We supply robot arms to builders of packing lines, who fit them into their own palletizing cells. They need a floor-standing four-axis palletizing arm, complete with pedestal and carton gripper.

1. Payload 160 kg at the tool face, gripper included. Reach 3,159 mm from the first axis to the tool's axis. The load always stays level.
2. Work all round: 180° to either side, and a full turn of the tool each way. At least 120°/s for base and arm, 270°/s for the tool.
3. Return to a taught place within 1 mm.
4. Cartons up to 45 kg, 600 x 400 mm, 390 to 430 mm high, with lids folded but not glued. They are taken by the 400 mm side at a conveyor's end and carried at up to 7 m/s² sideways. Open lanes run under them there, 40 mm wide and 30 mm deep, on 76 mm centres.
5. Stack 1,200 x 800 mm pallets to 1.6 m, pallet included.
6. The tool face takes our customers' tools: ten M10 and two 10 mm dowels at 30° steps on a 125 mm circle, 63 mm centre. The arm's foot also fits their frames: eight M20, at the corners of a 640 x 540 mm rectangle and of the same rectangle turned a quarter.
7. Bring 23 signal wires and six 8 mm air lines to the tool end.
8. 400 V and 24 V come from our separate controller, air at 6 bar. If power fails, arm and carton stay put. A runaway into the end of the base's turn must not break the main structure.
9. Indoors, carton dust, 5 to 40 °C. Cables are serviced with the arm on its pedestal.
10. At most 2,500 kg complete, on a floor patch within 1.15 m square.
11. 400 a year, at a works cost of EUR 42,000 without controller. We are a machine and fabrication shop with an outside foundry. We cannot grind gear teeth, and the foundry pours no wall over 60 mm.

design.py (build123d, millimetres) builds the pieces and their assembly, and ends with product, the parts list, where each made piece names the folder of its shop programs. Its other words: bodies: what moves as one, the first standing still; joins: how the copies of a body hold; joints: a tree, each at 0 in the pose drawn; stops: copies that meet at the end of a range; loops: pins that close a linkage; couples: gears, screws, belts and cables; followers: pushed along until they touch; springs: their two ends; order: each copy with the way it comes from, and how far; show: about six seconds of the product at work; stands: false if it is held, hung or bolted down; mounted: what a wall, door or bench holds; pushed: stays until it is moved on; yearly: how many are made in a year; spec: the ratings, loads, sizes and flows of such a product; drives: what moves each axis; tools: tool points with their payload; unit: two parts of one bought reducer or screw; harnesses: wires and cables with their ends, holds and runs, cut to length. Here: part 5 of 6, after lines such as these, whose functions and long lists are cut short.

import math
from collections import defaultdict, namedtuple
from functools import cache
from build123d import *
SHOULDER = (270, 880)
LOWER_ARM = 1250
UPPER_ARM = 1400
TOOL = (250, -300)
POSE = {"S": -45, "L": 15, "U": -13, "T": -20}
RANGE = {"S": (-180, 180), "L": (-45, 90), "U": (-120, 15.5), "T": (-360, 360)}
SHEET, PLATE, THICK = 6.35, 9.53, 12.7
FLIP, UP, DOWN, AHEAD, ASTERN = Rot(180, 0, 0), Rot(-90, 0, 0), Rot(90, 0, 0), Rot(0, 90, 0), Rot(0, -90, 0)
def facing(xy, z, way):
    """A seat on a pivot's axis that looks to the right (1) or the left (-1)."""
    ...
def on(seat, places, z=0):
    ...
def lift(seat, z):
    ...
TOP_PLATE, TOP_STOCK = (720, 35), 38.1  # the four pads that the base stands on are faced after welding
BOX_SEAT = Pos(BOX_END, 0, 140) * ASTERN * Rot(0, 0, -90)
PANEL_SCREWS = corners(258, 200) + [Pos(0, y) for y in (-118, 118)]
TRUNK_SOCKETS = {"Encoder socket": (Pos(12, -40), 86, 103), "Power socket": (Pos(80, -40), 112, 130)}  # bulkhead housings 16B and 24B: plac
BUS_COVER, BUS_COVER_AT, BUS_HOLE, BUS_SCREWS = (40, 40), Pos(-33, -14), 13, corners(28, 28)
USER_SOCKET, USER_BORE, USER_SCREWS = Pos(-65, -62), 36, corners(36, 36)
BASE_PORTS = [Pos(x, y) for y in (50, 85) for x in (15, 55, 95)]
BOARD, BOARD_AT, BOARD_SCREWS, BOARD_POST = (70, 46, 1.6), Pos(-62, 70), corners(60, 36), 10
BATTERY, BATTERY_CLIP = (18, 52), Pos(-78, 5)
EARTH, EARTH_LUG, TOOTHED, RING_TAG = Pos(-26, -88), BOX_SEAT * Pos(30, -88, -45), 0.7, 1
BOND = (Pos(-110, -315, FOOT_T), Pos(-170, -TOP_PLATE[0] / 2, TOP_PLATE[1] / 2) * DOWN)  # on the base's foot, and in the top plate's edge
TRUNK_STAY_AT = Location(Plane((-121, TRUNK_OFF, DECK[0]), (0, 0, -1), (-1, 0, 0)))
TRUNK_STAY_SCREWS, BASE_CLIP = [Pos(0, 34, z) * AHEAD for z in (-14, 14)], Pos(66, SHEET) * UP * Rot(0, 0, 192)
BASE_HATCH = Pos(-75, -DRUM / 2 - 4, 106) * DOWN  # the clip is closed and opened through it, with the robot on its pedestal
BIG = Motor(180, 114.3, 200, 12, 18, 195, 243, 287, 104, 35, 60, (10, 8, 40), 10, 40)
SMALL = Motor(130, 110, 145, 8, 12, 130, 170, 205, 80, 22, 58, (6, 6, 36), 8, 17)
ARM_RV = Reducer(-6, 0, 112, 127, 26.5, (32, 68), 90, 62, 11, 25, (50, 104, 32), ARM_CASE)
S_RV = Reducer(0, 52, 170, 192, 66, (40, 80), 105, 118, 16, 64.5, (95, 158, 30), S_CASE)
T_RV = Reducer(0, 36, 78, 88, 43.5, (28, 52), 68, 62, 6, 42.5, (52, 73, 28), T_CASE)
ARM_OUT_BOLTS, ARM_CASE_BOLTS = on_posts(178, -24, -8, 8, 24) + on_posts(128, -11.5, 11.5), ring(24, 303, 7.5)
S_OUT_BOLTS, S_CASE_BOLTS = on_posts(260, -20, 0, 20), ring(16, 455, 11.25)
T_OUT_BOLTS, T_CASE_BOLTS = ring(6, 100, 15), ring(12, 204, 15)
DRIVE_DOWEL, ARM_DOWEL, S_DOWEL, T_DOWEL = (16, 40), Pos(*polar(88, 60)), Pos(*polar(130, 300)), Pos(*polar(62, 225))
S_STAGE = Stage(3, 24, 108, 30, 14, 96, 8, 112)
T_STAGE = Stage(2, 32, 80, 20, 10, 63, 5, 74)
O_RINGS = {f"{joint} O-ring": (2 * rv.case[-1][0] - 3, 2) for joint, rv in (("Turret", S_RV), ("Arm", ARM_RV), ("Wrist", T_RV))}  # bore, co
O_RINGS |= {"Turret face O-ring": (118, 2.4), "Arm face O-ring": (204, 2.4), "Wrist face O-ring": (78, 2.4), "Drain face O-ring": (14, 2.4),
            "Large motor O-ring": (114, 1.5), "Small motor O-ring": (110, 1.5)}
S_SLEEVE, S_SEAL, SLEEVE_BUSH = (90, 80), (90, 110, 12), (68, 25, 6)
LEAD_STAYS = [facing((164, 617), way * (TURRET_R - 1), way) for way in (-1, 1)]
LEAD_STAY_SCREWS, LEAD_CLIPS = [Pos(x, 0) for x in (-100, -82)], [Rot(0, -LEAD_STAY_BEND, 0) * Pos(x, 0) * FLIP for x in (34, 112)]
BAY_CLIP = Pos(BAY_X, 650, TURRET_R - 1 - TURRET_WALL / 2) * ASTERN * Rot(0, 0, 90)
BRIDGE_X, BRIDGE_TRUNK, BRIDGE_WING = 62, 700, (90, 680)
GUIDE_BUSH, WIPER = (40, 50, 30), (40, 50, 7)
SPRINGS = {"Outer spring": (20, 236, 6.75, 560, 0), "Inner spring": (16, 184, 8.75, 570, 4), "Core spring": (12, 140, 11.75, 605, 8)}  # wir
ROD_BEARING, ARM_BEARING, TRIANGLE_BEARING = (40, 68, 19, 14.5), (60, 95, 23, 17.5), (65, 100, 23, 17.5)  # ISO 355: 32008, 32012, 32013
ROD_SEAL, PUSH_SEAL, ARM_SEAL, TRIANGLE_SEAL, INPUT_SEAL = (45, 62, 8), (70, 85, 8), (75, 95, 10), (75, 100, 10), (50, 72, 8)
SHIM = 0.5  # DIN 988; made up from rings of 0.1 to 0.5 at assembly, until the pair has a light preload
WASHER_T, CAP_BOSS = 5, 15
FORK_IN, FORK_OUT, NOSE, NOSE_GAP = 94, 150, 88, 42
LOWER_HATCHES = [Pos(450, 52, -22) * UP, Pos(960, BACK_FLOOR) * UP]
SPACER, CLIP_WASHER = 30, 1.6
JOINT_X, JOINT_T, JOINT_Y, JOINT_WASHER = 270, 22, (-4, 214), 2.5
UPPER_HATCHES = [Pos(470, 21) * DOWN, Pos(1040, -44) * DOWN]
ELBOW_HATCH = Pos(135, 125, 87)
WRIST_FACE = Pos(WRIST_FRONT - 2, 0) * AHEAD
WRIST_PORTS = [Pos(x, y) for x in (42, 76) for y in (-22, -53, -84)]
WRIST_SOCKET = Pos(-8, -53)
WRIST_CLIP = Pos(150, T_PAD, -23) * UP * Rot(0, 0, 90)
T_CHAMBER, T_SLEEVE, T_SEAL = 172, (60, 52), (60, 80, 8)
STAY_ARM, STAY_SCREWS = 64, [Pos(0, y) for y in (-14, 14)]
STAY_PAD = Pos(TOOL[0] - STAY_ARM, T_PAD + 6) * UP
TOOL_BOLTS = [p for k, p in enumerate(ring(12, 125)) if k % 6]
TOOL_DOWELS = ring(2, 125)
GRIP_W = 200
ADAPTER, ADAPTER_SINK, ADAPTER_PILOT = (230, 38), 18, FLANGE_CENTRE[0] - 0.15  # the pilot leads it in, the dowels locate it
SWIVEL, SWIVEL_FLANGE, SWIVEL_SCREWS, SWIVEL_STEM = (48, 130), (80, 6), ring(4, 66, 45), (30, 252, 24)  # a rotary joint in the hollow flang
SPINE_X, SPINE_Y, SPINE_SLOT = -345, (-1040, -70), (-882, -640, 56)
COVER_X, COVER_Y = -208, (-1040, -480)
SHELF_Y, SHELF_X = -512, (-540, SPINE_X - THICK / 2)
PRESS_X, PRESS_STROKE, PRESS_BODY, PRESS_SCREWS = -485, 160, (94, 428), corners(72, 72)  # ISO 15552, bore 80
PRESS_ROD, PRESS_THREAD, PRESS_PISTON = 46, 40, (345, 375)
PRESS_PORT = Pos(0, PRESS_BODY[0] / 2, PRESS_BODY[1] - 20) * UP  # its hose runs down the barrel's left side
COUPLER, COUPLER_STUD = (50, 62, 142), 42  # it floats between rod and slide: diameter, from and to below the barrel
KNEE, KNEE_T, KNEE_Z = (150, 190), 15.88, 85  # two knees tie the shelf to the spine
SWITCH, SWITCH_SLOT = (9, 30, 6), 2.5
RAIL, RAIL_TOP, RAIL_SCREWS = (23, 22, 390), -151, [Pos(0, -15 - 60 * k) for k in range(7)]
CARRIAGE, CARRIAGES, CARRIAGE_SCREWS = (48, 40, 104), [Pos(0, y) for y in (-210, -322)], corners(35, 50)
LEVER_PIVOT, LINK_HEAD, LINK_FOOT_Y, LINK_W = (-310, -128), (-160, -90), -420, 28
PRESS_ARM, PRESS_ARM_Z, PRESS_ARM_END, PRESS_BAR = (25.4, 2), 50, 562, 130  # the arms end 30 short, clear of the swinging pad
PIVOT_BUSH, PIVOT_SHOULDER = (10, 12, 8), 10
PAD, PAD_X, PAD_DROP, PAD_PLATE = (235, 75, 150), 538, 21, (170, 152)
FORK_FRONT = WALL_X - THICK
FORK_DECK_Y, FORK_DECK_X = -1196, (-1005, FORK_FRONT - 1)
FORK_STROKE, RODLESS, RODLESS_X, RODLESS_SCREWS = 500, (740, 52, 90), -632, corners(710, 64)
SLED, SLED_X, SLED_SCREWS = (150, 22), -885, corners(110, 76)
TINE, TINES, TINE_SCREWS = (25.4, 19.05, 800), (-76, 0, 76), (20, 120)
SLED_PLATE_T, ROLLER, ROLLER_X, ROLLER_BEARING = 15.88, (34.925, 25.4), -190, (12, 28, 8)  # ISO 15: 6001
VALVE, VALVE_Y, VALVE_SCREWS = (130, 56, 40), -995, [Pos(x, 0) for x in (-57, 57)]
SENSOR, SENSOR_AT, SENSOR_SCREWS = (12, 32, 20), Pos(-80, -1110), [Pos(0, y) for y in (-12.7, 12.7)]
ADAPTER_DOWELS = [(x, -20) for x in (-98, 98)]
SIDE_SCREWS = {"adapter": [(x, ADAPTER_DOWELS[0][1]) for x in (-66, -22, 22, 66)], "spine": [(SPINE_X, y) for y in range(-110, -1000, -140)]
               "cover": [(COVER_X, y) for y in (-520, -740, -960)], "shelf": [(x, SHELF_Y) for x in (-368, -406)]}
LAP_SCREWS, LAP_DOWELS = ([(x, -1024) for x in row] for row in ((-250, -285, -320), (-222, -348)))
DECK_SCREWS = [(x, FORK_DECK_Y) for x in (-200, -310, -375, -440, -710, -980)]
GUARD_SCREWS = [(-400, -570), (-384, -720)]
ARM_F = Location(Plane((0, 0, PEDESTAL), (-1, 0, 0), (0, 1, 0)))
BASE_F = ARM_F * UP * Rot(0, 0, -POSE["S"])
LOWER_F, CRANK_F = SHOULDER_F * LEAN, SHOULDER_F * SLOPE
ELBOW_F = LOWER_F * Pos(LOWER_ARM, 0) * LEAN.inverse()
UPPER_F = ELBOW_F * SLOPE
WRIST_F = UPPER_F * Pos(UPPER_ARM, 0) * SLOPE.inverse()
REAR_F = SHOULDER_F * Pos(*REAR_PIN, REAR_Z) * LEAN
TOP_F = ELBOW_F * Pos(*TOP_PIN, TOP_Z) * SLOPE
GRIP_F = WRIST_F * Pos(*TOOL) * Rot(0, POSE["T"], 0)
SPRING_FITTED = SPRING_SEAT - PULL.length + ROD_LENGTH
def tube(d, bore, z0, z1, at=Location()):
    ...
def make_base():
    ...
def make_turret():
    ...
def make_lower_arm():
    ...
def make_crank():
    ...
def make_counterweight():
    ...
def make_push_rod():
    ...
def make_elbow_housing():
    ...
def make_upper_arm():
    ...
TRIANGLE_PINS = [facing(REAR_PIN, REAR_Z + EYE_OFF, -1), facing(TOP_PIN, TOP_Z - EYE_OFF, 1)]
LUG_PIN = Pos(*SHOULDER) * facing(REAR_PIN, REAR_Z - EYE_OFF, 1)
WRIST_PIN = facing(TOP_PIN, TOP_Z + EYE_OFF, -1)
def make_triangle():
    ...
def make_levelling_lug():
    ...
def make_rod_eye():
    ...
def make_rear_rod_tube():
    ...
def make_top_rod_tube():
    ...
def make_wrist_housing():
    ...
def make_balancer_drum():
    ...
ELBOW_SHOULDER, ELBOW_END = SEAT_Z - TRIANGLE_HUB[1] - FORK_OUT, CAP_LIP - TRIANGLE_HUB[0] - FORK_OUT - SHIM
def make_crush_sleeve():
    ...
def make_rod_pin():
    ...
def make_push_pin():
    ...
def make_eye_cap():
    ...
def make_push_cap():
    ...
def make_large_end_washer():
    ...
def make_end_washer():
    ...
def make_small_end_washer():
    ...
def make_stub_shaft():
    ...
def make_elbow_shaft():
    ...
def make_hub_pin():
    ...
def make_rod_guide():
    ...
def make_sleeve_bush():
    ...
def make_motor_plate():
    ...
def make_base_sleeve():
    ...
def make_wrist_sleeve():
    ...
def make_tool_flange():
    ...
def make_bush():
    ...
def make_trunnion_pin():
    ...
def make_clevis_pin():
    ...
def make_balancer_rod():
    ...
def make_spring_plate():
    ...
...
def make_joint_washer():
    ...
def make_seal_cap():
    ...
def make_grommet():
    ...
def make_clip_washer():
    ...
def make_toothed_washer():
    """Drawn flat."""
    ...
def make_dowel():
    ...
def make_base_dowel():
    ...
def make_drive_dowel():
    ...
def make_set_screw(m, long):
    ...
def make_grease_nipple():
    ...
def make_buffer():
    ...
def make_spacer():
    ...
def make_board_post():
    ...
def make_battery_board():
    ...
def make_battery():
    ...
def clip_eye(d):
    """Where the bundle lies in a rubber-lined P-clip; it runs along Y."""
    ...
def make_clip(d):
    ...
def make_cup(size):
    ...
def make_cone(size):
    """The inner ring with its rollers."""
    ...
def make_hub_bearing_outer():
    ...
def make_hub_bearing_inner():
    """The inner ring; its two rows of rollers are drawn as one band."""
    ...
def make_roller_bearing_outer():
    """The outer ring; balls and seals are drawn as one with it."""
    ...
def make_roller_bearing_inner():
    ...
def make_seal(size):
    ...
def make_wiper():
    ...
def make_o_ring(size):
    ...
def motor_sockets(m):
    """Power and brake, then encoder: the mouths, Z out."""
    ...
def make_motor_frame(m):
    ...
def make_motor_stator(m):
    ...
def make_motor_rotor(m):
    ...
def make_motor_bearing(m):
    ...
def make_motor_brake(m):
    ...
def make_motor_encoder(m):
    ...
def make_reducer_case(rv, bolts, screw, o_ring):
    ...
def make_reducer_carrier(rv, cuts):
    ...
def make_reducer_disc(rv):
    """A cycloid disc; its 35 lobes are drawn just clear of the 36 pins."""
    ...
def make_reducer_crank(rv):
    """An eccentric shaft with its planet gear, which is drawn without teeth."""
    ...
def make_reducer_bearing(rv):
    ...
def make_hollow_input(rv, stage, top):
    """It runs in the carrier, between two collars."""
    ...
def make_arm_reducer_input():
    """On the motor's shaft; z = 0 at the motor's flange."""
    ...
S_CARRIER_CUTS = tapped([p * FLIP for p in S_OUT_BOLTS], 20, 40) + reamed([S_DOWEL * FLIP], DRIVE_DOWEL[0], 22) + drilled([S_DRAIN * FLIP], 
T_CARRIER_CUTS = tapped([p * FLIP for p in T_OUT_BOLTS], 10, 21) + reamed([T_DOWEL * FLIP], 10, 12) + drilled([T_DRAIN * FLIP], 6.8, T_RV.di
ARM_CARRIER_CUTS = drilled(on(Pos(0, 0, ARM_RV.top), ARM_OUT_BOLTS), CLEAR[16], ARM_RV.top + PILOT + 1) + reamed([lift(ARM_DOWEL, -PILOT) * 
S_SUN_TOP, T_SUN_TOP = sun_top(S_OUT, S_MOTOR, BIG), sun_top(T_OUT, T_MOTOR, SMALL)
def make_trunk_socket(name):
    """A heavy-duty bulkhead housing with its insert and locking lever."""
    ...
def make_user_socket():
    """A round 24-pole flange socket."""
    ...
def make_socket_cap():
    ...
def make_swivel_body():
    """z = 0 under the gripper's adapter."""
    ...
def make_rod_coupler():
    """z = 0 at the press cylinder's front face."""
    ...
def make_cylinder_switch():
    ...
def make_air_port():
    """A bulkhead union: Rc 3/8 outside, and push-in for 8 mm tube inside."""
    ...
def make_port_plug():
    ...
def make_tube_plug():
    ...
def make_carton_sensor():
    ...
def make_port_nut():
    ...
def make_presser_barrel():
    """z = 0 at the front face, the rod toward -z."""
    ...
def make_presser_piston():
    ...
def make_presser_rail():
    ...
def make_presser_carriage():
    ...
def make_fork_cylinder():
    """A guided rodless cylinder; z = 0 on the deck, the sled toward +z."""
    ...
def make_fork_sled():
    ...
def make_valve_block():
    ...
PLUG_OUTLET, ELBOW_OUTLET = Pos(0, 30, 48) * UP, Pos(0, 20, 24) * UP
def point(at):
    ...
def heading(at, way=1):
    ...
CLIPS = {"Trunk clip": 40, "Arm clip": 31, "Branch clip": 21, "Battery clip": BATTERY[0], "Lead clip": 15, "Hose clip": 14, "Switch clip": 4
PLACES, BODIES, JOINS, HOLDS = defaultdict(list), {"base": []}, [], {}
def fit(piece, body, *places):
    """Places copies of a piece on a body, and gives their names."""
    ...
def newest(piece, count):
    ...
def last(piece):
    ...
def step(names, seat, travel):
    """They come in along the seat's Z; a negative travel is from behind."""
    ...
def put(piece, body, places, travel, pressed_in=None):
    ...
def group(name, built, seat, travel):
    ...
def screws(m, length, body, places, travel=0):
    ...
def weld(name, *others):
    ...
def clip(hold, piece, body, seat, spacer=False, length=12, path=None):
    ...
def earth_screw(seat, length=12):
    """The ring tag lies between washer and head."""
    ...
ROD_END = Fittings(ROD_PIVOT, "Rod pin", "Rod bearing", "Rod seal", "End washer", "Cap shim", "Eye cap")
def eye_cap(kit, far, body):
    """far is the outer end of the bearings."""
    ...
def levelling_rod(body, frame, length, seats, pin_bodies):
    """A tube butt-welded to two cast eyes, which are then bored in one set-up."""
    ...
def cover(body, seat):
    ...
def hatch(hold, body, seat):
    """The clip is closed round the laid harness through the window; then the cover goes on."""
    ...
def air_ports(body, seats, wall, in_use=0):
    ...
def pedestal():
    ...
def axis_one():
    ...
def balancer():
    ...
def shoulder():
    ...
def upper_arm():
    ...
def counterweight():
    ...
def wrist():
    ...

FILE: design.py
def levelling():
    """The triangle's bearings stand back to back; the shim under the end washer sets them."""
    hub = ELBOW_F * facing((0, 0), -FORK_OUT, -1)
    near, far = lift(hub, ELBOW_SHOULDER + TRIANGLE_BEARING[2]) * FLIP, lift(hub, ELBOW_END + SHIM)
    outer = lift(far, -ROD_BEARING[2])
    triangle = put("Triangle", "triangle", ELBOW_F, 0) + step(fit("Triangle bearing cup", "triangle", near) + fit("Triangle bearing cone", "lower arm", near), near, 50)
    triangle += put("Triangle seal", "triangle", lift(hub, ELBOW_SHOULDER - 1.5) * FLIP, 20, "Triangle-1")
    order = group("triangle", triangle, hub, 130) + step(fit("Rod bearing cup", "triangle", outer) + fit("Rod bearing cone", "lower arm", outer), hub, 40)
    JOINS.extend([cup, "Triangle-1", "press"] for cup in ("Triangle bearing cup-1", last("Rod bearing cup")))
    order += put("End shim", "lower arm", lift(far, -SHIM), 20) + put("End washer", "lower arm", far, 20) + screws(10, 20, "lower arm", lift(far, WASHER_T), 36) + eye_cap(ROD_END, far, "triangle")
    order += levelling_rod("rear rod", REAR_F, LOWER_ARM, [ARM_F * LUG_PIN, ELBOW_F * TRIANGLE_PINS[0]], ["turret", "triangle"])
    return order + levelling_rod("top rod", TOP_F, UPPER_ARM, [ELBOW_F * TRIANGLE_PINS[1], WRIST_F * WRIST_PIN], ["triangle", "wrist"])


BRIDGE_F, PANEL_F = ARM_F * Pos(BRIDGE_X, 0) * AHEAD, BASE_F * BOX_SEAT
BOARD_F = lift(PANEL_F * BOARD_AT * FLIP, BOARD_POST)
BOND_SEATS = (BASE_F * BOND[0], lift(BASE_F, -TOP_PLATE[1]) * BOND[1])
BATTERY_F = PANEL_F * BATTERY_CLIP * FLIP * Rot(0, 0, 90)


def turret_clips():
    """All are closed round the laid harness."""
    over_balancer = [heading(BRIDGE_F, -5), heading(ARM_F * UP, 600), heading(ARM_F * ASTERN, 900)]
    order = clip("turret", "Trunk clip", "turret", BRIDGE_F * BRIDGE_CLIPS[0], True, 40, over_balancer) + clip("bay", "Lead clip", "turret", ARM_F * BAY_CLIP)
    order += clip("right", "Branch clip", "turret", BRIDGE_F * BRIDGE_CLIPS[1], length=8) + clip("left", "Lead clip", "turret", BRIDGE_F * BRIDGE_CLIPS[2], length=8)
    for side, stay, turn in zip(("left", "right"), on(ARM_F, LEAD_STAYS), (90, -90)):
        order += [s for name, seat in zip(("window", "stay"), on(stay, LEAD_CLIPS)) for s in clip(f"{side} {name}", "Lead clip", "turret", seat * Rot(0, 0, turn), length=8)]
    return order


def covers():
    face = lift(PANEL_F, SHEET)
    order = turret_clips() + hatch("arm foot", "lower arm", LOWER_F * LOWER_HATCHES[0]) + hatch("arm head", "lower arm", LOWER_F * LOWER_HATCHES[1])
    order += hatch("beam root", "upper arm", UPPER_F * UPPER_HATCHES[0]) + hatch("beam nose", "upper arm", UPPER_F * UPPER_HATCHES[1])
    order += cover("upper arm", UPPER_F * ELBOW_HATCH) + clip("base", "Trunk clip", "base", BASE_F * TRUNK_STAY_AT * BASE_CLIP, length=8) + cover("base", BASE_F * BASE_HATCH)
    order += [s for seat in (BASE_F * EARTH_LUG, *BOND_SEATS) for s in earth_screw(seat)]
    panel = put("Connector plate", "base", PANEL_F, 0) + air_ports("base", on(face, BASE_PORTS), SHEET, 1)
    panel += [s for name, (at, *_) in TRUNK_SOCKETS.items() for s in put(name, "base", face * at, 30)] + put("User socket", "base", face * USER_SOCKET, 40)
    panel += screws(4, 10, "base", on(face, SOCKET_HOLES, 4)) + put("Socket cap", "base", face * USER_SOCKET, 20)
    panel += put("Fieldbus cover", "base", face * BUS_COVER_AT, 20) + screws(4, 12, "base", on(face * BUS_COVER_AT, BUS_SCREWS, SHEET))
    panel += put("Board post", "base", on(BOARD_F, BOARD_SCREWS, -BOARD_POST), 20) + put("Battery board", "base", BOARD_F, 20) + screws(3, 16, "base", on(BOARD_F, BOARD_SCREWS, BOARD[2]))
    panel += put("Battery clip", "base", BATTERY_F, 20) + put("Battery", "base", BATTERY_F * clip_eye(BATTERY[0]) * UP, 45) + screws(6, 8, "base", lift(BATTERY_F, 2))
    panel += earth_screw(PANEL_F * EARTH * FLIP, 8)
    JOINS.append(["Battery clip-1", "Battery-1", "clamp"])
    return order + group("connector plate", panel, PANEL_F, 60) + screws(6, 16, "base", on(face, PANEL_SCREWS))


SPINE_F = GRIP_F * Pos(SPINE_X - THICK / 2, 0) * AHEAD
LEVEL = UP * Rot(0, 0, -90)  # a plate lying level in the gripper, its Y forward
PRESS_F = GRIP_F * Pos(PRESS_X, SHELF_Y + THICK / 2) * UP
RODLESS_F = GRIP_F * Pos(RODLESS_X, FORK_DECK_Y - THICK / 2) * DOWN
WALL_F = GRIP_F * Pos(FORK_FRONT, 0) * AHEAD
SENSOR_F = WALL_F * SENSOR_AT * FLIP
LINK_F = GRIP_F * Pos(*LINK_FOOT) * Rot(0, 0, math.degrees(math.atan2(LINK.Y, LINK.X)))
BESIDE_BAR = (PRESS_BAR / 2 + PIVOT_PLAY, -PRESS_BAR / 2 - PIVOT_PLAY - PLATE)
VALVE_F = SPINE_F * Pos(0, VALVE_Y) * Rot(0, 180, 0)
SWIVEL_F, STEM_F = GRIP_F * Pos(0, -ADAPTER[1]) * UP, WRIST_F * Pos(TOOL[0], TOOL[1] - ADAPTER[1]) * UP
PLUG_F, PORT_ELBOW_F = WRIST_F * WRIST_FACE * WRIST_SOCKET, lift(WRIST_F * WRIST_FACE * WRIST_PORTS[0], 12) * Rot(0, 0, 35)
# Switches report the presser up and down on a carton, and the tines back and out.
PRESS_SWITCHES = [PRESS_F * Pos(PRESS_BODY[0] / 2 - 3 - SWITCH_SLOT, 0, sum(PRESS_PISTON) / 2 - stroke) * AHEAD * Rot(0, 0, 90) for stroke in (0, 138)]
FORK_SWITCHES = [RODLESS_F * Pos(SLED_X - RODLESS_X + stroke, 0, SWITCH_SLOT) * FLIP * Rot(0, 0, turn) for stroke, turn in ((0, 90), (FORK_STROKE, -90))]


def side_screws(m, length, places, z):
    return [s for way in (1, -1) for s in screws(m, length, "flange", [GRIP_F * facing(xy, way * z, way) for xy in places])]


def pivot_bush(body, seat, plate):
    """In a plate that lies on the seat."""
    return put("Pivot bush", body, lift(seat, (PLATE - PIVOT_BUSH[2]) / 2), 15, plate)


def pivot_screws(body, xy, long):
    return [s for way in (1, -1) for s in put("Shoulder screw", body, GRIP_F * facing(xy, way * long / 2, way), 30)]


def presser_bar(body, xy, seat, travel=30):
    return step(fit("Presser bar", body, GRIP_F * Pos(*xy, -PRESS_BAR / 2)), seat, travel)


def presser_slide():
    slide = GRIP_F * Pos(SLIDE_X, 0) * AHEAD
    order = put("Presser slide", "presser", slide, 0) + presser_bar("presser", LINK_FOOT, slide)
    order += step(fit("Presser tongue", "presser", GRIP_F * Pos(0, TONGUE_Y) * LEVEL), slide, -30) + step(fit("Presser rib", "presser", lift(GRIP_F, -PLATE / 2)), slide, 200)
    weld("Presser slide-1", "Presser tongue-1", last("Presser bar"))
    weld("Presser rib-1", "Presser slide-1", "Presser tongue-1", last("Presser bar"))
    return group("presser", order, slide, 250) + screws(6, 20, "presser", [slide * cut.at for cut in SLIDE_CUTS])


def presser_lever():
    body, pivot, sides = "presser lever", GRIP_F * Pos(*LEVER_PIVOT), both(2 * PRESS_ARM_Z)
    order = put("Presser hub", body, lift(pivot, -PRESS_HUB / 2), 0) + put("Presser arm", body, [pivot * Pos(PRESS_ARM[0] / 2, 0, z) * AHEAD for z in sides], 30)
    order += presser_bar(body, (PAD_X, PIN_Y), GRIP_F * DOWN)
    for arm, z in zip(newest("Presser arm", 2), sides):
        order += step(fit("Presser bow", body, GRIP_F * Pos(0, ARM_TOP, z - SHEET / 2)), GRIP_F * UP, 30)
        weld(arm, "Presser hub-1", last("Presser bow"), last("Presser bar"))
    order += presser_bar(body, LINK_HEAD, GRIP_F, PRESS_BAR)
    weld(last("Presser bar"), *newest("Presser bow", 2))
    for arm, root in zip(newest("Presser arm", 2), PLACES["Presser arm"]):
        order += put("Tube plug", body, lift(root, PRESS_ARM_END - ARM_ROOT), 20, arm)
    return group(body, order, GRIP_F * UP, 150)


def presser_links():
    order = []
    for body, z in zip(("right link", "left link"), BESIDE_BAR):
        link = put("Presser link", body, lift(LINK_F, z), 0) + [s for x in (0, LINK.length) for s in pivot_bush(body, LINK_F * Pos(x, 0, z), last("Presser link"))]
        order += group(body, link, GRIP_F, math.copysign(40, z))
    return order + pivot_screws("presser", LINK_FOOT, PRESS_BAR)


def ears(body, xy, plate):
    """Two bushed ears, welded to the plate under a pivot."""
    seats = [GRIP_F * Pos(*xy, z) for z in BESIDE_BAR]
    order = step(fit("Pad ear", body, *seats), GRIP_F * UP, 30)
    weld(plate, *newest("Pad ear", 2))
    return order + [s for seat, ear in zip(seats, newest("Pad ear", 2)) for s in pivot_bush(body, seat, ear)]


def presser_pad():
    body, plate = "presser pad", GRIP_F * Pos(PAD_X, PIN_Y - PAD_DROP - SHEET) * UP
    order = put("Pad plate", body, plate, 0) + ears(body, (PAD_X, PIN_Y), "Pad plate-1") + put("Presser pad", body, lift(plate, -PAD[1]), -20)
    JOINS.append(["Presser pad-1", "Pad plate-1", "glue"])
    return group(body, order, plate, -60) + pivot_screws("presser lever", (PAD_X, PIN_Y), PRESS_BAR)


def switches(seats, cylinder):
    order = put("Cylinder switch", "flange", seats, 20)
    JOINS.extend([name, cylinder, "clamp"] for name in order[0]["put"])
    return order


def tines():
    plate, carrier = GRIP_F * Pos(SLED_X, SLED_Y - SLED_PLATE_T) * UP, GRIP_F * Pos(SLED_X, TINE_Y) * UP
    roots = [carrier * Pos(-70, z, -TINE[1]) for z in TINES]
    order = put("Sled plate", "fork", plate, -30) + screws(8, 30, "fork", [p * FLIP for p in on(plate, SLED_SCREWS)])
    comb = put("Tine carrier", "tines", carrier, 0) + ears("tines", TINE_PIVOT, "Tine carrier-1") + put("Tine", "tines", roots, -30)
    comb += screws(8, 30, "tines", [root * Pos(x, 0) * FLIP for root in roots for x in TINE_SCREWS])
    return order + group("tines", comb, carrier, -60) + pivot_screws("fork", TINE_PIVOT, PRESS_BAR)


def tine_roller():
    axis = GRIP_F * ROLLER_AT
    order = put("Tine roller", "roller", axis, 0) + put("Roller axle", "flange", axis, 260)
    for way in (1, -1):
        seat = axis * facing((0, 0), way * AXLE_SHOULDER, way)
        order += step(fit("Roller bearing outer", "roller", seat) + fit("Roller bearing inner", "flange", seat), seat, 40) + put("Axle shim", "flange", lift(seat, ROLLER_BEARING[2]), 30)
        JOINS.append([last("Roller bearing outer"), "Tine roller-1", "press"])
    return group("roller", order, axis, -260)


def fork():
    sled, deck = GRIP_F * Pos(SLED_X, FORK_DECK_Y - THICK / 2) * DOWN, GRIP_F * Pos(0, FORK_DECK_Y - THICK / 2) * LEVEL
    order = put("Fork deck", "flange", deck, 0) + step(fit("Fork cylinder", "flange", RODLESS_F) + fit("Fork sled", "fork", sled), sled, 30)
    order += screws(8, 25, "flange", [p * FLIP for p in on(RODLESS_F, RODLESS_SCREWS, -THICK)])
    order += switches(FORK_SWITCHES, "Fork cylinder-1") + clip("deck clip", "Switch clip", "flange", deck * DECK_CLIP) + tines()
    order += put("Fork side plate", "flange", lift(GRIP_F, FORK_W / 2), 30) + tine_roller() + put("Fork side plate", "flange", lift(GRIP_F, -FORK_W / 2 - PLATE), -30)
    order += side_screws(6, 25, DECK_SCREWS, FORK_W / 2 + PLATE)
    order += [s for way in (1, -1) for s in put("Axle nut", "flange", GRIP_F * ROLLER_AT * facing((0, 0), way * (FORK_W / 2 + PLATE), way), 20)]
    wall = put("Carton wall", "flange", WALL_F, 0) + put("Carton sensor", "flange", SENSOR_F, 20) + screws(3, 25, "flange", on(SENSOR_F, SENSOR_SCREWS, SENSOR[2]))
    order += group("carton wall", wall, WALL_F, 80) + screws(5, 16, "flange", on(WALL_F, WALL_SEATS))
    order = group("fork", order, GRIP_F * DOWN, 300) + side_screws(8, 20, LAP_SCREWS, FORK_W / 2 + PLATE)
    for way, plate in zip((1, -1), newest("Gripper side plate", 2)):
        order += put("Dowel", "flange", [GRIP_F * facing(xy, way * GRIP_W / 2, way) for xy in LAP_DOWELS], 25, plate)
    return order


def gripper():
    rail, adapter, shelf = SPINE_F * Pos(0, RAIL_TOP, THICK), SWIVEL_F, GRIP_F * Pos(0, SHELF_Y - THICK / 2) * LEVEL
    order = put("Gripper spine", "flange", SPINE_F, 0) + put("Presser rail", "flange", rail, 30) + screws(6, 25, "flange", on(rail, RAIL_SCREWS, 13))
    order += step(fit("Presser carriage", "presser", *on(SPINE_F, CARRIAGES, THICK)), adapter, 240) + presser_slide()
    order += put("Valve block", "flange", VALVE_F, 30) + screws(6, 25, "flange", on(VALVE_F, VALVE_SCREWS, 14))
    order += clip("spine top", "Lead clip", "flange", SPINE_F * SPINE_TOP_CLIP) + clip("spine", "Lead clip", "flange", SPINE_F * SPINE_CLIPS[0])
    order += clip("press clip", "Hose clip", "flange", SPINE_F * SPINE_CLIPS[1])
    cylinder = put("Cylinder shelf", "flange", shelf, 0) + put("Grommet", "flange", [shelf * Pos(*xy) for xy in SHELF_HOLES], 20)
    cylinder += step(fit("Presser barrel", "flange", PRESS_F) + fit("Presser piston", "presser", PRESS_F), PRESS_F, 100) + screws(10, 25, "flange", on(lift(PRESS_F, -THICK) * FLIP, PRESS_SCREWS))
    cylinder += put("Jam nut", "presser", lift(PRESS_F, 10 - COUPLER[1]) * FLIP, 40) + put("Rod coupler", "presser", PRESS_F, -30) + switches(PRESS_SWITCHES, "Presser barrel-1")
    cylinder += step(fit("Shelf knee", "flange", *[lift(GRIP_F, z - KNEE_T / 2) for z in both(2 * KNEE_Z)]), shelf, -30)
    cylinder += screws(8, 30, "flange", [shelf * Pos(*xy, THICK) for xy in knee_holes("shelf")]) + put("Port elbow", "flange", PRESS_F * PRESS_PORT, 20)
    order += group("press cylinder", cylinder, PRESS_F, 250) + screws(8, 30, "flange", [SPINE_F * Pos(*xy, THICK) for xy in knee_holes("spine")])
    order += [s for z in (0, 10) for s in put("Jam nut", "presser", lift(PRESS_F, -COUPLER[2] - TONGUE_T - z) * FLIP, 25)]
    order += presser_links() + presser_lever() + pivot_screws("presser lever", LINK_HEAD, PRESS_BAR)
    for side, z in (("right", GRIP_W / 2), ("left", -FORK_W / 2)):
        plate = put("Gripper side plate", "flange", lift(GRIP_F, z), 0) + pivot_bush("flange", GRIP_F * Pos(*LEVER_PIVOT, z), last("Gripper side plate"))
        order += group(f"{side} side", plate, GRIP_F, math.copysign(30, z))
    order += side_screws(6, 25, SIDE_SCREWS["spine"] + SIDE_SCREWS["shelf"], FORK_W / 2) + pivot_screws("presser lever", LEVER_PIVOT, PRESS_HUB) + presser_pad()
    order += put("Front cover", "flange", GRIP_F * Pos(COVER_X - THICK / 2, 0) * AHEAD, 80) + side_screws(6, 25, SIDE_SCREWS["cover"], FORK_W / 2)
    order += step(fit("Rod guard", "flange", GRIP_F), SPINE_F, -200) + side_screws(6, 16, GUARD_SCREWS, FORK_W / 2) + fork()
    head = put("Dowel", "flange", on(adapter, TOOL_DOWELS, ADAPTER[1] - 12), -20, "Tool flange-1") + put("Gripper adapter", "flange", adapter, -40)
    head += screws(10, 30, "flange", [p * FLIP for p in on(adapter, TOOL_BOLTS, ADAPTER_SINK)])
    head += step(fit("Swivel body", "flange", SWIVEL_F) + fit("Swivel stem", "wrist", STEM_F), SWIVEL_F, -270) + screws(5, 20, "flange", on(SWIVEL_F * FLIP, SWIVEL_SCREWS, SWIVEL_FLANGE[1]))
    head += put("Swivel stay", "wrist", WRIST_F * STAY_PAD, 20) + screws(6, 16, "wrist", on(WRIST_F * STAY_PAD, STAY_SCREWS, SHEET))
    head += put("User plug", "wrist", PLUG_F, 20) + put("Port elbow", "wrist", PORT_ELBOW_F, 20)
    order = head + group("gripper", order, adapter, -60) + side_screws(10, 30, SIDE_SCREWS["adapter"], FORK_W / 2)
    for way in (1, -1):
        order += put("Drive dowel", "flange", [GRIP_F * facing(xy, way * (FORK_W / 2 - DRIVE_DOWEL[1]), way) for xy in ADAPTER_DOWELS], 45, "Gripper adapter-1")
    return order


ORDER = pedestal() + axis_one() + shoulder() + upper_arm() + balancer() + counterweight() + wrist() + levelling() + covers() + gripper()


# ======== Wiring
# The controller's cabinet holds the drivers, supplies, contactors and the stop button, which drops motor power and brake supply together.
#   Motors     400 V, 3 phases, an amplifier each: 21 A (S, L, U) and 5.1 A (T), 2.5 times that for a second; power socket, 6 and 1 mm2
#              Both sizes give 1.43 N m/A. The fastest, L and U, turn 4,370 rpm at 136 degrees a second, and then generate 378 V.
#   Brakes     24 V, 1 A each, an output each, applied by springs; power socket, 0.5 mm2
#   Encoders   5 V, 0.15 A each, and one twisted data pair; encoder socket, a screened cable each
#   Backup     3.6 V, 0.04 mA each, from the battery board to the encoder socket and on in those cables
#   Tool       24 V, 0.05 A a coil, from four outputs; the carton sensor and four cylinder switches, 0.07 A in all, to five inputs; user socket, 23 conductors and earth,
#              of which the rotary joint takes 12 on to the valve terminal; 6 bar in six 8 mm hoses. Without 24 V the valves stay as they are.
# The trunk lies loose and greased in its sleeve, clamped with axis 1 at mid travel. It twists over 590 mm of that axis: 305 degrees a metre, where its cables bear 346.

def end(on_copy, by, seat, **more):
    return {"on": on_copy, "by": by, "at": point(seat), "out": heading(seat), "row": heading(seat * AHEAD), **more}


def way(frame, *places):
    return [point(frame * Pos(*place)) for place in places]


def breakout(seat):
    return {"at": point(seat), "along": heading(seat)}


def run(*stops, **more):
    """A run through ends, holds and points, each stretch with its cut length."""
    names, via = [stop for stop in stops if isinstance(stop, str)], []
    for stop in stops:
        via += [stop, CUT[names[names.index(stop) + 1]]] if stop in names[:-1] else [stop]
    return {"via": via, **more}


def hose(start, finish, d=8):
    return {"kind": f"black PU hose {d}x{d - 2}", "d": d, "from": start, "to": finish}


# Free lengths, each named for the hold or end that it leads to.
CUT = {"encoders": 235, "power": 250, "user in": 250, "backup": 275, "earth": 215, "plate earth": 285, "pedestal": 100,
       "air 7": 245, "air 8": 250, "air 9": 265, "air 10": 265, "air 11": 275, "air 12": 278,
       "base": 205, "turret": 750, "turret fork": 35, "arm foot": 835, "arm head": 525, "beam root": 815, "beam nose": 580, "wrist": 595, "wrist fork": 30,
       "left": 240, "left window": 310, "left stay": 79, "L motor": 145, "L encoder": 290, "right": 240, "right window": 305, "right stay": 79, "U motor": 160, "U encoder": 300,
       "bay": 220, "S motor": 240, "S encoder": 225,
       "T motor": 125, "T encoder": 195, "user out": 190, "air 1": 180, "air 2": 175, "air 3": 180, "air 4": 195, "air 5": 190, "air 6": 195, "board": 70,
       "stem lead": 320, "stem air": 285, "swivel lead": 102, "swivel air": 103, "spine top": 285, "spine": 765, "valves": 170, "valve air": 210,
       "valve up": 205, "valve down": 210, "lifted in": 180, "pressed in": 185, "shelf fork": 245, "up": 92, "down": 460, "pressed": 250, "lifted": 395,
       "out": 185, "back": 185, "carton": 210, "is out": 178, "deck clip": 445, "is back": 135}
VALVE_TOP, VALVE_BOTTOM = (VALVE_F * Pos(0, y, 26) * turn for y, turn in ((VALVE[1] / 2, UP), (-VALVE[1] / 2, DOWN)))
TOOL_NETS = ["+24V", "0V", "0V", "PRESS", "LIFT", "FORK_OUT", "FORK_BACK", "CARTON", "PRESSED", "LIFTED", "IS_OUT", "IS_BACK"]
COLOURS = ["brown", "blue", "white", "green", "pink", "yellow", "black", "grey", "red", "violet", "orange", "white"]


def holds(*names):
    return {name: HOLDS[name] for name in names}


def tool_cable(start, finish):
    return {"kind": "12x0.2 robot cable", "d": 7, "from": start, "to": finish, "cores": [[net, str(pin), str(pin), colour, 0.1] for pin, (net, colour) in enumerate(zip(TOOL_NETS, COLOURS), 1)]}


def sensor_cable(start, finish, signal):
    cores = (("+24V", "brown"), (signal, "black"), ("0V", "blue"))
    return {"kind": "3x0.14 cable", "d": 3.5, "from": start, "to": finish, "cores": [[net, str(pin), str(pin), colour, 0.03] for pin, (net, colour) in enumerate(cores, 1)]}


def switch_end(seat):
    return end(f"Cylinder switch-{(PRESS_SWITCHES + FORK_SWITCHES).index(seat) + 1}", "lead", seat * Pos(0, -SWITCH[1] / 2, SWITCH[2] - 1.5) * DOWN)


def valve_input(seat):
    return end("Valve block-1", "M8 3", seat, keyed="numbered sleeves")


def ring_tag(number, turn):
    seat = lift(PLACES["Toothed washer"][number - 1], TOOTHED)
    return end(f"Toothed washer-{number}", "ring M6", seat * turn * UP, row=heading(seat))


def pedestal_bond():
    return {"name": "Pedestal bond", "ends": {"foot": ring_tag(2, Rot(0, 0, 180)), "pedestal": ring_tag(3, Rot(0, 0, -45))}, "runs": [run("foot", "pedestal")],
            "wires": [["PE", "foot.1", "pedestal.1", "6 mm2 flex green-yellow"]]}

def arm_harness():
    ends = {name: end("Connector plate-1", f"heavy-duty {poles}", lift(PLACES[socket][0], -18) * FLIP, drawn=f"{socket}-1", amps=amps, fitted_in_place=True)
            for name, socket, poles, amps in (("encoders", "Encoder socket", 40, 10), ("power", "Power socket", 28, 40))}
    ends |= {name: end(panel, "M23 24", lift(PLACES["User socket"][k], -24) * FLIP, drawn=f"User socket-{k + 1}", amps=5, fitted_in_place=True)
             for k, (name, panel) in enumerate((("user out", "Wrist housing-1"), ("user in", "Connector plate-1")))}
    ends |= {f"air {k + 1}": end(f"Air port-{k + 1}", "fitting", lift(seat, -38) * FLIP) for k, seat in enumerate(PLACES["Air port"])}
    ends |= {"backup": {"board": "Battery board-1", "ref": "J3"}, "earth": ring_tag(1, Rot(0, 0, 70)), "plate earth": ring_tag(4, Rot(0, 0, 180))}
    # Power socket: poles 1 to 12 are the 40 A modules, 13 to 18 the wrist motor's, 19 to 26 the brakes', and 27 and 28 the frame's leading earths.
    wires = [["PE", f"power.{pole}", f"{tag}.1", "6 mm2 green-yellow"] for pole, tag in ((27, "earth"), (28, "plate earth"))]
    nets = [*TOOL_NETS, *(f"USER{k}" for k in range(len(TOOL_NETS) + 1, 24)), "PE"]
    user = [[net, str(k + 1), str(k + 1), "green-yellow" if net == "PE" else COLOURS[k % 6], 0.5] for k, net in enumerate(nets)]
    cables = [hose(f"air {k + 6}", f"air {k}") for k in range(1, 7)]
    cables += [{"kind": "6x0.2 screened robot cable", "d": 5.8, "from": "user in", "to": "user out", "cores": user[k:k + 6]} for k in range(0, len(user), 6)]
    for k, axis in enumerate("SLUT"):
        size, motor, number, copper, amps = ("Large", BIG, k + 1, 6, 21) if axis != "T" else ("Small", SMALL, 1, 1.0, 5.1)
        seat = PLACES[f"{size} motor frame"][number - 1]
        power, signal = on(seat, motor_sockets(motor))
        angled = {"exit": heading(seat * AHEAD), "row": heading(seat)} if axis == "S" else {}
        ends[f"{axis} motor"] = end(f"{size} motor frame-{number}", f"M{motor.socket} 6", power, fitted_in_place=True, **angled)
        ends[f"{axis} encoder"] = end(f"{size} motor encoder-{number}", "M12 8", signal, **angled)
        cores = [(f"{phase}_{axis}", f"{copper} mm2 flex 600 V {colour}", amps) for phase, colour in zip("UVW", ("red", "white", "black"))]
        cores += [("PE", f"{copper} mm2 flex green-yellow", 0), (f"BRAKE+_{axis}", "0.5 mm2 flex brown", 1), (f"BRAKE-_{axis}", "0.5 mm2 flex blue", 1)]
        wires += [[net, f"power.{4 * k + pin if pin <= 4 else 14 + 2 * k + pin}", f"{axis} motor.{pin}", wire, load] for pin, (net, wire, load) in enumerate(cores, 1)]
        cores = [("+5V", "red", 0.15), ("GND", "black", 0.15), (f"DATA+_{axis}", "blue", 0.01), (f"DATA-_{axis}", "white", 0.01), (f"BAT_{axis}", "orange", 0.001), ("0BAT", "grey", 0.001)]
        cables.append({"kind": "6x0.2 screened robot cable", "d": 5.8, "from": "encoders", "to": f"{axis} encoder",
                       "cores": [[net, str(6 * k + pin), str(pin), colour, load] for pin, (net, colour, load) in enumerate(cores, 1)]})
        wires += [[net, f"backup.{2 * k + pin}", f"encoders.{6 * k + 4 + pin}", f"AWG24 {colour}", load] for pin, (net, colour, load) in enumerate(cores[4:], 1)]
    forks = {"panel fork": BASE_F * Pos(-310, 0, 85) * Rot(0, 15, 0) * AHEAD, "turret fork": ARM_F * Pos(BRIDGE_X - SPACER - clip_eye(CLIPS["Trunk clip"]).position.Z, BRIDGE_TRUNK + CUT["turret fork"]) * UP,
             "wrist fork": WRIST_F * Pos(CUT["wrist fork"], 0) * lift(WRIST_CLIP, SPACER) * clip_eye(CLIPS["Arm clip"]) * DOWN}
    runs = [run("panel fork", name, cover="ties") for name in ("encoders", "power", "user in", "backup")]
    runs += [run("panel fork", name) for name in ("earth", "plate earth", *(f"air {k}" for k in range(7, 13)))]
    runs += [run("panel fork", "base", *way(BASE_F, (-30, 0, 95), (0, 0, 170), (0, 0, 400)), "turret", "turret fork", cover="sleeve"),
             run("turret fork", *way(ARM_F, (95, 815), SHOULDER), *way(LOWER_F, (250, -20, -15)), "arm foot", *way(LOWER_F, (780, -38, -20)), "arm head", *way(LOWER_F, (1100, -16)),
                 *way(UPPER_F, (10, 50), (JOINT_X, 100)), "beam root", "beam nose", *way(UPPER_F, (1300, 5), (UPPER_ARM, 0)), "wrist", "wrist fork", cover="sleeve"),
             run("right", *way(ARM_F, (45, 625, 180)), "bay", cover="sleeve")]
    runs += [run("turret fork", *way(ARM_F, (20, 790, 45 * z), (48, 750, 102 * z)), side, *way(ARM_F, (75, 615, 150 * z), (150, 601, 255 * z)), f"{side} window", f"{side} stay", cover="sleeve")
             for side, z in (("left", -1), ("right", 1))]
    bends = {"S motor": way(ARM_F, (10, 605, 385)), "S encoder": way(ARM_F, (0, 660, 360))}
    runs += [run(hold, *bends.get(f"{axis} {part}", []), f"{axis} {part}", **({"cover": "sleeve"} if part == "motor" else {}))
             for axis, hold in zip("SLUT", ("bay", "left stay", "right stay", "wrist fork")) for part in ("motor", "encoder")]
    runs += [run("wrist fork", *way(WRIST_F, (TOOL[0], -55, 24)), "user out", cover="ties")] + [run("wrist fork", f"air {k}") for k in range(1, 7)]
    held = holds("wrist") | {name: breakout(seat) for name, seat in forks.items()}
    closed_later = holds("base", "turret", "bay", "left", "left window", "left stay", "right", "right window", "right stay", "arm foot", "arm head", "beam root", "beam nose")
    held |= {name: hold | {"after": hold["by"]} for name, hold in closed_later.items()}
    return {"name": "Arm", "after": "@top rod", "ends": ends, "holds": held, "runs": runs, "wires": wires, "cables": cables}


def tool_leads():
    """From the wrist's socket and first air port to the rotary joint's stem, and from its body to the valve terminal: none of them twists."""
    top, under = lift(STEM_F, SWIVEL_STEM[1]), lift(SWIVEL_F, -SWIVEL_FLANGE[1]) * FLIP
    lead = {"name": "Tool lead", "runs": [run("plug", *way(WRIST_F, (385, 36, 20), (290, 28, 8), (245, -20, 0)), "stem lead")], "cables": [tool_cable("plug", "stem lead")],
            "ends": {"plug": end("User socket-1", "M23 24", PLUG_F * PLUG_OUTLET, drawn="User plug-1", amps=5, fitted_in_place=True), "stem lead": end("Swivel stem-1", "lead", top * Pos(-7, 0))}}
    air = {"name": "Tool hose", "runs": [run("port", *way(WRIST_F, (385, 34, 0), (300, 22, -4), (259, -25, 0)), "stem air")], "cables": [hose("port", "stem air")],
           "ends": {"port": end("Port elbow-2", "fitting", PORT_ELBOW_F * ELBOW_OUTLET), "stem air": end("Swivel stem-1", "fitting", top * Pos(7, 0))}}
    ends = {"swivel lead": end("Swivel body-1", "lead", under * Pos(0, 8)), "swivel air": end("Swivel body-1", "fitting", under * Pos(0, -8)),
            "valves": end("Valve block-1", "M12 12", VALVE_TOP * Pos(22, 0)), "valve air": end("Valve block-1", "fitting", VALVE_TOP * Pos(39, 0))}
    runs = [run("swivel fork", name) for name in ("swivel lead", "swivel air")] + [run("spine", name) for name in ("valves", "valve air")]
    runs += [run("swivel fork", *way(GRIP_F, (LINK_HEAD[0], -56, 14), (-250, -46, 40)), "spine top", *way(GRIP_F, (-398, -115, 54), (-380, SHELF_Y, 52)), "spine", cover="sleeve")]
    held = holds("spine top", "spine") | {"swivel fork": breakout(GRIP_F * Pos(-75, -86, 8) * Rot(0, 0, -20) * ASTERN)}
    return [lead, air, {"name": "Gripper lead", "ends": ends, "holds": held, "runs": runs, "cables": [tool_cable("swivel lead", "valves"), hose("swivel air", "valve air")]}]


def battery_lead():
    return {"name": "Battery lead", "after": "Battery-1", "runs": [run("pack", "board")],
            "ends": {"pack": end("Battery-1", "lead", lift(PLACES["Battery"][0], BATTERY[1] / 2)), "board": {"board": "Battery board-1", "ref": "J1"}},
            "wires": [["PACK1", "pack.1", "board.1", "AWG26 red", 0.001], ["0BAT", "pack.2", "board.2", "AWG26 black", 0.001]]}


def cylinder_hoses():
    ends = {"valve up": end("Valve block-1", "fitting", VALVE_TOP * Pos(-39, 6)), "valve down": end("Valve block-1", "fitting", VALVE_TOP * Pos(-39, -7)),
            "up": end("Presser barrel-1", "fitting", PRESS_F * Pos(PRESS_BODY[0] / 2, 20, 20) * AHEAD), "down": end("Port elbow-1", "fitting", PRESS_F * PRESS_PORT * ELBOW_OUTLET),
            "lifted": switch_end(PRESS_SWITCHES[0]), "pressed": switch_end(PRESS_SWITCHES[1]), "lifted in": valve_input(VALVE_TOP * Pos(-22, 0)), "pressed in": valve_input(VALVE_TOP * Pos(-8, 0))}
    runs = [run("press clip", name) for name in ("valve up", "valve down", "lifted in", "pressed in")] + [run("press clip", *way(GRIP_F, (-380, -560, -54)), "shelf fork", cover="ties")]
    runs += [run("shelf fork", "up"), run("shelf fork", *way(GRIP_F, (-390, -475, -62), (-465, -430, -70), (PRESS_X, -360, -70)), "down"), run("shelf fork", "pressed"), run("shelf fork", *way(GRIP_F, (-420, -300, -16)), "lifted")]
    press = {"name": "Presser hoses", "after": "@press cylinder", "ends": ends, "holds": holds("press clip") | {"shelf fork": breakout(GRIP_F * Pos(-380, SHELF_Y - 20, -52) * UP)}, "runs": runs,
             "cables": [hose("valve up", "up", 6), hose("valve down", "down"), sensor_cable("lifted", "lifted in", "LIFTED"), sensor_cable("pressed", "pressed in", "PRESSED")]}
    return [press, *({"name": f"Fork hose {name}", "runs": [run("valve", name)], "cables": [hose("valve", name, 6)],
                      "ends": {"valve": end("Valve block-1", "fitting", VALVE_BOTTOM * Pos(z, 0)), name: end("Fork cylinder-1", "fitting", RODLESS_F * Pos(255, z) * FLIP)}}
                     for name, z in (("out", 20), ("back", -20)))]


def sensor_leads():
    sensors = {"carton": (end("Carton sensor-1", "M8 3", lift(SENSOR_F, SENSOR[2])), 37, []), "is out": (switch_end(FORK_SWITCHES[1]), 7, []), "is back": (switch_end(FORK_SWITCHES[0]), -7, ["deck clip"])}
    return [{"name": f"Sensor lead {name}", "ends": {"input": valve_input(VALVE_BOTTOM * Pos(x, 0)), name: sensor}, "holds": holds(*clips), "runs": [run("input", *clips, name)],
             "cables": [sensor_cable(name, "input", name.upper().replace(" ", "_"))]} for name, (sensor, x, clips) in sensors.items()]


HARNESSES = [arm_harness(), pedestal_bond(), battery_lead(), *tool_leads(), *cylinder_hoses(), *sensor_leads()]


def hinge(name, parent, child, frame, way=1, **more):
    return {"name": name, "type": "hinge", "on": parent, "moves": child, "at": point(frame), "axis": heading(frame, way), **more}


def travel(axis):
    return [end - POSE[axis] for end in RANGE[axis]]


def drive(axis, motor, rated, peak, speed):
    size, number = motor
    return {"joint": axis, "by": [f"{size} motor stator-{number}", f"{size} motor rotor-{number}"], "rated": rated, "peak": peak, "speed": speed, "brake": True}


def coil(name):
    """The room that the fitted spring fills."""
    wire, outside, *_, seat = SPRINGS[name]
    return tube(outside, outside - 2 * wire, 0, SPRING_FITTED - seat)


def make_outer_spring():
    return coil("Outer spring")


def make_inner_spring():
    return coil("Inner spring")


def make_core_spring():
    return coil("Core spring")


def copies(name, piece):
    return [place * piece for place in PLACES[name]]


if __name__ == "__main__":
    assembly = Compound(children=[
        *copies("Floor plate", make_floor_plate()),  # Floor plate
        *copies("Pedestal column", make_pedestal_column()),  # Pedestal column
        *copies("Gusset", make_gusset()),  # Gusset
        *copies("Top plate", make_top_plate()),  # Top plate
        *copies("Base dowel", make_base_dowel()),  # Base dowel
        *copies("Turret", make_turret()),  # Turret
        *copies("Turret reducer case", make_reducer_case(S_RV, S_CASE_BOLTS, 12, O_RINGS["Turret O-ring"])),  # Turret reducer case
        *copies("Turret reducer bearing", make_reducer_bearing(S_RV)),  # Turret reducer bearing
        *copies("Turret reducer carrier", make_reducer_carrier(S_RV, S_CARRIER_CUTS)),  # Turret reducer carrier
        *copies("Turret reducer disc", make_reducer_disc(S_RV)),  # Turret reducer disc
        *copies("Turret reducer eccentric", make_reducer_crank(S_RV)),  # Turret reducer eccentric
        *copies("Turret reducer input", make_hollow_input(S_RV, S_STAGE, S_SUN_TOP)),  # Turret reducer input
        *copies("Turret O-ring", make_o_ring(O_RINGS["Turret O-ring"])),  # Turret O-ring
        *copies("Turret gear", make_turret_gear()),  # Turret gear
        *copies("Base", make_base()),  # Base
        *copies("Base sleeve", make_base_sleeve()),  # Base sleeve
        *copies("Spacer", make_spacer()),  # Spacer
        *copies("Trunk clip", make_clip(CLIPS["Trunk clip"])),  # Trunk clip
        *copies("Clip washer", make_clip_washer()),  # Clip washer
        *copies("Turret face O-ring", make_o_ring(O_RINGS["Turret face O-ring"])),  # Turret face O-ring
        *copies("Turret seal", make_seal(S_SEAL)),  # Turret seal
        *copies("Sleeve bush", make_sleeve_bush()),  # Sleeve bush
        *copies("Drive dowel", make_drive_dowel()),  # Drive dowel
        *copies("Drain face O-ring", make_o_ring(O_RINGS["Drain face O-ring"])),  # Drain face O-ring
        *copies("Base washer", make_base_washer()),  # Base washer
        *copies("Base bolt", make_base_bolt()),  # Base bolt
        *copies("Grease nipple", make_grease_nipple()),  # Grease nipple
        *copies("Grease plug", make_set_screw(8, 8)),  # Grease plug
        *copies("Drain plug", make_set_screw(12, 12)),  # Drain plug
        *copies("Buffer", make_buffer()),  # Buffer
        *copies("Stop dog", make_stop_dog()),  # Stop dog
        *copies("Crush sleeve", make_crush_sleeve()),  # Crush sleeve
        *copies("Stop cover", make_stop_cover()),  # Stop cover
        *copies("Trunk stay", make_trunk_stay()),  # Trunk stay
        *copies("Lead stay", make_lead_stay()),  # Lead stay
        *copies("Toothed washer", make_toothed_washer()),  # Toothed washer
        *copies("Cable bridge", make_cable_bridge()),  # Cable bridge
        *copies("Branch clip", make_clip(CLIPS["Branch clip"])),  # Branch clip
        *copies("Lead clip", make_clip(CLIPS["Lead clip"])),  # Lead clip
        *copies("Large motor frame", make_motor_frame(BIG)),  # Large motor frame
        *copies("Large motor stator", make_motor_stator(BIG)),  # Large motor stator
        *copies("Large motor brake", make_motor_brake(BIG)),  # Large motor brake
        *copies("Large motor encoder", make_motor_encoder(BIG)),  # Large motor encoder
        *copies("Large motor bearing", make_motor_bearing(BIG)),  # Large motor bearing
        *copies("Large motor rotor", make_motor_rotor(BIG)),  # Large motor rotor
        *copies("Large motor O-ring", make_o_ring(O_RINGS["Large motor O-ring"])),  # Large motor O-ring
        *copies("Turret pinion", make_turret_pinion()),  # Turret pinion
        *copies("End washer", make_end_washer()),  # End washer
        *copies("Lower arm", make_lower_arm()),  # Lower arm
        *copies("Hub pin", make_hub_pin()),  # Hub pin
        *copies("Hub bearing outer", make_hub_bearing_outer()),  # Hub bearing outer
        *copies("Hub bearing inner", make_hub_bearing_inner()),  # Hub bearing inner
        *copies("Arm face O-ring", make_o_ring(O_RINGS["Arm face O-ring"])),  # Arm face O-ring
        *copies("Arm reducer case", make_reducer_case(ARM_RV, ARM_CASE_BOLTS, 12, O_RINGS["Arm O-ring"])),  # Arm reducer case
        *copies("Arm reducer bearing", make_reducer_bearing(ARM_RV)),  # Arm reducer bearing
        *copies("Arm reducer carrier", make_reducer_carrier(ARM_RV, ARM_CARRIER_CUTS)),  # Arm reducer carrier
        *copies("Arm reducer disc", make_reducer_disc(ARM_RV)),  # Arm reducer disc
        *copies("Arm reducer eccentric", make_reducer_crank(ARM_RV)),  # Arm reducer eccentric
        *copies("Arm O-ring", make_o_ring(O_RINGS["Arm O-ring"])),  # Arm O-ring
        *copies("Motor plate", make_motor_plate()),  # Motor plate
        *copies("Input seal", make_seal(INPUT_SEAL)),  # Input seal
        *copies("Arm reducer input", make_arm_reducer_input()),  # Arm reducer input
        *copies("Balancer drum", make_balancer_drum()),  # Balancer drum
        *copies("Bush", make_bush()),  # Bush
        *copies("Rod guide", make_rod_guide()),  # Rod guide
        *copies("Guide bush", make_plain_bush(GUIDE_BUSH)),  # Guide bush
        *copies("Wiper", make_wiper()),  # Wiper
        *copies("Outer spring", make_outer_spring()),  # Outer spring
        *copies("Inner spring", make_inner_spring()),  # Inner spring
        *copies("Core spring", make_core_spring()),  # Core spring
        *copies("Balancer rod", make_balancer_rod()),  # Balancer rod
        *copies("Spring plate", make_spring_plate()),  # Spring plate
        *copies("Rod nut", make_rod_nut()),  # Rod nut
        *copies("Balancer eye", make_balancer_eye()),  # Balancer eye
        *copies("Balancer lid", make_balancer_lid()),  # Balancer lid
        *copies("Trunnion pin", make_trunnion_pin()),  # Trunnion pin
        *copies("Clevis pin", make_clevis_pin()),  # Clevis pin
        *copies("Set screw", make_set_screw(8, 20)),  # Set screw
        *copies("Crank", make_crank()),  # Crank
        *copies("Dowel", make_dowel()),  # Dowel
        *copies("Levelling lug", make_levelling_lug()),  # Levelling lug
        *copies("Elbow housing", make_elbow_housing()),  # Elbow housing
        *copies("Upper arm", make_upper_arm()),  # Upper arm
        *copies("Joint washer", make_joint_washer()),  # Joint washer
        *copies("Seal cap", make_seal_cap()),  # Seal cap
        *copies("Arm bearing cup", make_cup(ARM_BEARING)),  # Arm bearing cup
        *copies("Arm bearing cone", make_cone(ARM_BEARING)),  # Arm bearing cone
        *copies("Arm seal", make_seal(ARM_SEAL)),  # Arm seal
        *copies("Stub shim", make_stub_shim()),  # Stub shim
        *copies("Stub shaft", make_stub_shaft()),  # Stub shaft
        *copies("Elbow shaft", make_elbow_shaft()),  # Elbow shaft
        *copies("Push rod", make_push_rod()),  # Push rod
        *copies("Push seal", make_seal(PUSH_SEAL)),  # Push seal
        *copies("Push pin", make_push_pin()),  # Push pin
        *copies("Large end washer", make_large_end_washer()),  # Large end washer
        *copies("Push shim", make_push_shim()),  # Push shim
        *copies("Push cap", make_push_cap()),  # Push cap
        *copies("Rod seal", make_seal(ROD_SEAL)),  # Rod seal
        *copies("Rod pin", make_rod_pin()),  # Rod pin
        *copies("Rod bearing cup", make_cup(ROD_BEARING)),  # Rod bearing cup
        *copies("Rod bearing cone", make_cone(ROD_BEARING)),  # Rod bearing cone
        *copies("Cap shim", make_cap_shim()),  # Cap shim
        *copies("Eye cap", make_eye_cap()),  # Eye cap
        *copies("Counterweight", make_counterweight()),  # Counterweight
        *copies("Wrist housing", make_wrist_housing()),  # Wrist housing
        *copies("Air port", make_air_port()),  # Air port
        *copies("Port nut", make_port_nut()),  # Port nut
        *copies("Port plug", make_port_plug()),  # Port plug
        *copies("User socket", make_user_socket()),  # User socket
        *copies("Wrist reducer case", make_reducer_case(T_RV, T_CASE_BOLTS, 8, O_RINGS["Wrist O-ring"])),  # Wrist reducer case
        *copies("Wrist reducer bearing", make_reducer_bearing(T_RV)),  # Wrist reducer bearing
        *copies("Wrist reducer carrier", make_reducer_carrier(T_RV, T_CARRIER_CUTS)),  # Wrist reducer carrier
        *copies("Wrist reducer disc", make_reducer_disc(T_RV)),  # Wrist reducer disc
        *copies("Wrist reducer eccentric", make_reducer_crank(T_RV)),  # Wrist reducer eccentric
        *copies("Wrist reducer input", make_hollow_input(T_RV, T_STAGE, T_SUN_TOP)),  # Wrist reducer input
        *copies("Wrist O-ring", make_o_ring(O_RINGS["Wrist O-ring"])),  # Wrist O-ring
        *copies("Wrist gear", make_wrist_gear()),  # Wrist gear
        *copies("Tool flange", make_tool_flange()),  # Tool flange
        *copies("Wrist sleeve", make_wrist_sleeve()),  # Wrist sleeve
        *copies("Wrist face O-ring", make_o_ring(O_RINGS["Wrist face O-ring"])),  # Wrist face O-ring
        *copies("Wrist seal", make_seal(T_SEAL)),  # Wrist seal
        *copies("Arm clip", make_clip(CLIPS["Arm clip"])),  # Arm clip
        *copies("Small motor frame", make_motor_frame(SMALL)),  # Small motor frame
        *copies("Small motor stator", make_motor_stator(SMALL)),  # Small motor stator
        *copies("Small motor brake", make_motor_brake(SMALL)),  # Small motor brake
        *copies("Small motor encoder", make_motor_encoder(SMALL)),  # Small motor encoder
        *copies("Small motor bearing", make_motor_bearing(SMALL)),  # Small motor bearing
        *copies("Small motor rotor", make_motor_rotor(SMALL)),  # Small motor rotor
        *copies("Small motor O-ring", make_o_ring(O_RINGS["Small motor O-ring"])),  # Small motor O-ring
        *copies("Wrist pinion", make_wrist_pinion()),  # Wrist pinion
        *copies("Small end washer", make_small_end_washer()),  # Small end washer
        *copies("Wrist cover", make_wrist_cover()),  # Wrist cover
        *copies("Triangle", make_triangle()),  # Triangle
        *copies("Triangle bearing cup", make_cup(TRIANGLE_BEARING)),  # Triangle bearing cup
        *copies("Triangle bearing cone", make_cone(TRIANGLE_BEARING)),  # Triangle bearing cone
        *copies("Triangle seal", make_seal(TRIANGLE_SEAL)),  # Triangle seal
        *copies("End shim", make_end_shim()),  # End shim
        *copies("Rear rod tube", make_rear_rod_tube()),  # Rear rod tube
        *copies("Rod eye", make_rod_eye()),  # Rod eye
        *copies("Top rod tube", make_top_rod_tube()),  # Top rod tube
        *copies("Access cover", make_access_cover()),  # Access cover
        *copies("Connector plate", make_connector_plate()),  # Connector plate
        *copies("Encoder socket", make_trunk_socket("Encoder socket")),  # Encoder socket
        *copies("Power socket", make_trunk_socket("Power socket")),  # Power socket
        *copies("Socket cap", make_socket_cap()),  # Socket cap
        *copies("Fieldbus cover", make_fieldbus_cover()),  # Fieldbus cover
        *copies("Board post", make_board_post()),  # Board post
        *copies("Battery board", make_battery_board()),  # Battery board
        *copies("Battery clip", make_clip(CLIPS["Battery clip"])),  # Battery clip
        *copies("Battery", make_battery()),  # Battery
        *copies("Gripper spine", make_gripper_spine()),  # Gripper spine
        *copies("Presser rail", make_presser_rail()),  # Presser rail
        *copies("Presser carriage", make_presser_carriage()),  # Presser carriage
        *copies("Presser slide", make_presser_slide()),  # Presser slide
        *copies("Presser bar", make_presser_bar()),  # Presser bar
        *copies("Presser tongue", make_presser_tongue()),  # Presser tongue
        *copies("Presser rib", make_presser_rib()),  # Presser rib
        *copies("Valve block", make_valve_block()),  # Valve block
        *copies("Hose clip", make_clip(CLIPS["Hose clip"])),  # Hose clip
        *copies("Cylinder shelf", make_cylinder_shelf()),  # Cylinder shelf
        *copies("Grommet", make_grommet()),  # Grommet
        *copies("Presser barrel", make_presser_barrel()),  # Presser barrel
        *copies("Presser piston", make_presser_piston()),  # Presser piston
        *copies("Jam nut", make_jam_nut()),  # Jam nut
        *copies("Rod coupler", make_rod_coupler()),  # Rod coupler
        *copies("Cylinder switch", make_cylinder_switch()),  # Cylinder switch
        *copies("Shelf knee", make_shelf_knee()),  # Shelf knee
        *copies("Switch clip", make_clip(CLIPS["Switch clip"])),  # Switch clip
        *copies("Presser link", make_presser_link()),  # Presser link
        *copies("Pivot bush", make_plain_bush(PIVOT_BUSH)),  # Pivot bush
        *copies("Shoulder screw", make_shoulder_screw()),  # Shoulder screw
        *copies("Presser hub", make_presser_hub()),  # Presser hub
        *copies("Presser arm", make_presser_arm()),  # Presser arm
        *copies("Presser bow", make_presser_bow()),  # Presser bow
        *copies("Tube plug", make_tube_plug()),  # Tube plug
        *copies("Gripper side plate", make_gripper_side_plate()),  # Gripper side plate
        *copies("Pad plate", make_pad_plate()),  # Pad plate
        *copies("Pad ear", make_pad_ear()),  # Pad ear
        *copies("Presser pad", make_presser_pad()),  # Presser pad
        *copies("Carton wall", make_carton_wall()),  # Carton wall
        *copies("Carton sensor", make_carton_sensor()),  # Carton sensor
        *copies("Rod guard", make_rod_guard()),  # Rod guard
        *copies("Fork deck", make_fork_deck()),  # Fork deck
        *copies("Fork cylinder", make_fork_cylinder()),  # Fork cylinder
        *copies("Fork sled", make_fork_sled()),  # Fork sled
        *copies("Tine carrier", make_tine_carrier()),  # Tine carrier
        *copies("Tine", make_tine()),  # Tine
        *copies("Fork side plate", make_fork_side_plate()),  # Fork side plate
        *copies("Sled plate", make_sled_plate()),  # Sled plate
        *copies("Tine roller", make_tine_roller()),  # Tine roller
        *copies("Roller axle", make_roller_axle()),  # Roller axle
        *copies("Roller bearing outer", make_roller_bearing_outer()),  # Roller bearing outer
        *copies("Roller bearing inner", make_roller_bearing_inner()),  # Roller bearing inner
        *copies("Axle shim", make_axle_shim()),  # Axle shim
        *copies("Axle nut", make_axle_nut()),  # Axle nut
        *copies("Front cover", make_front_cover()),  # Front cover
        *copies("Gripper adapter", make_gripper_adapter()),  # Gripper adapter
        *copies("Swivel body", make_swivel_body()),  # Swivel body
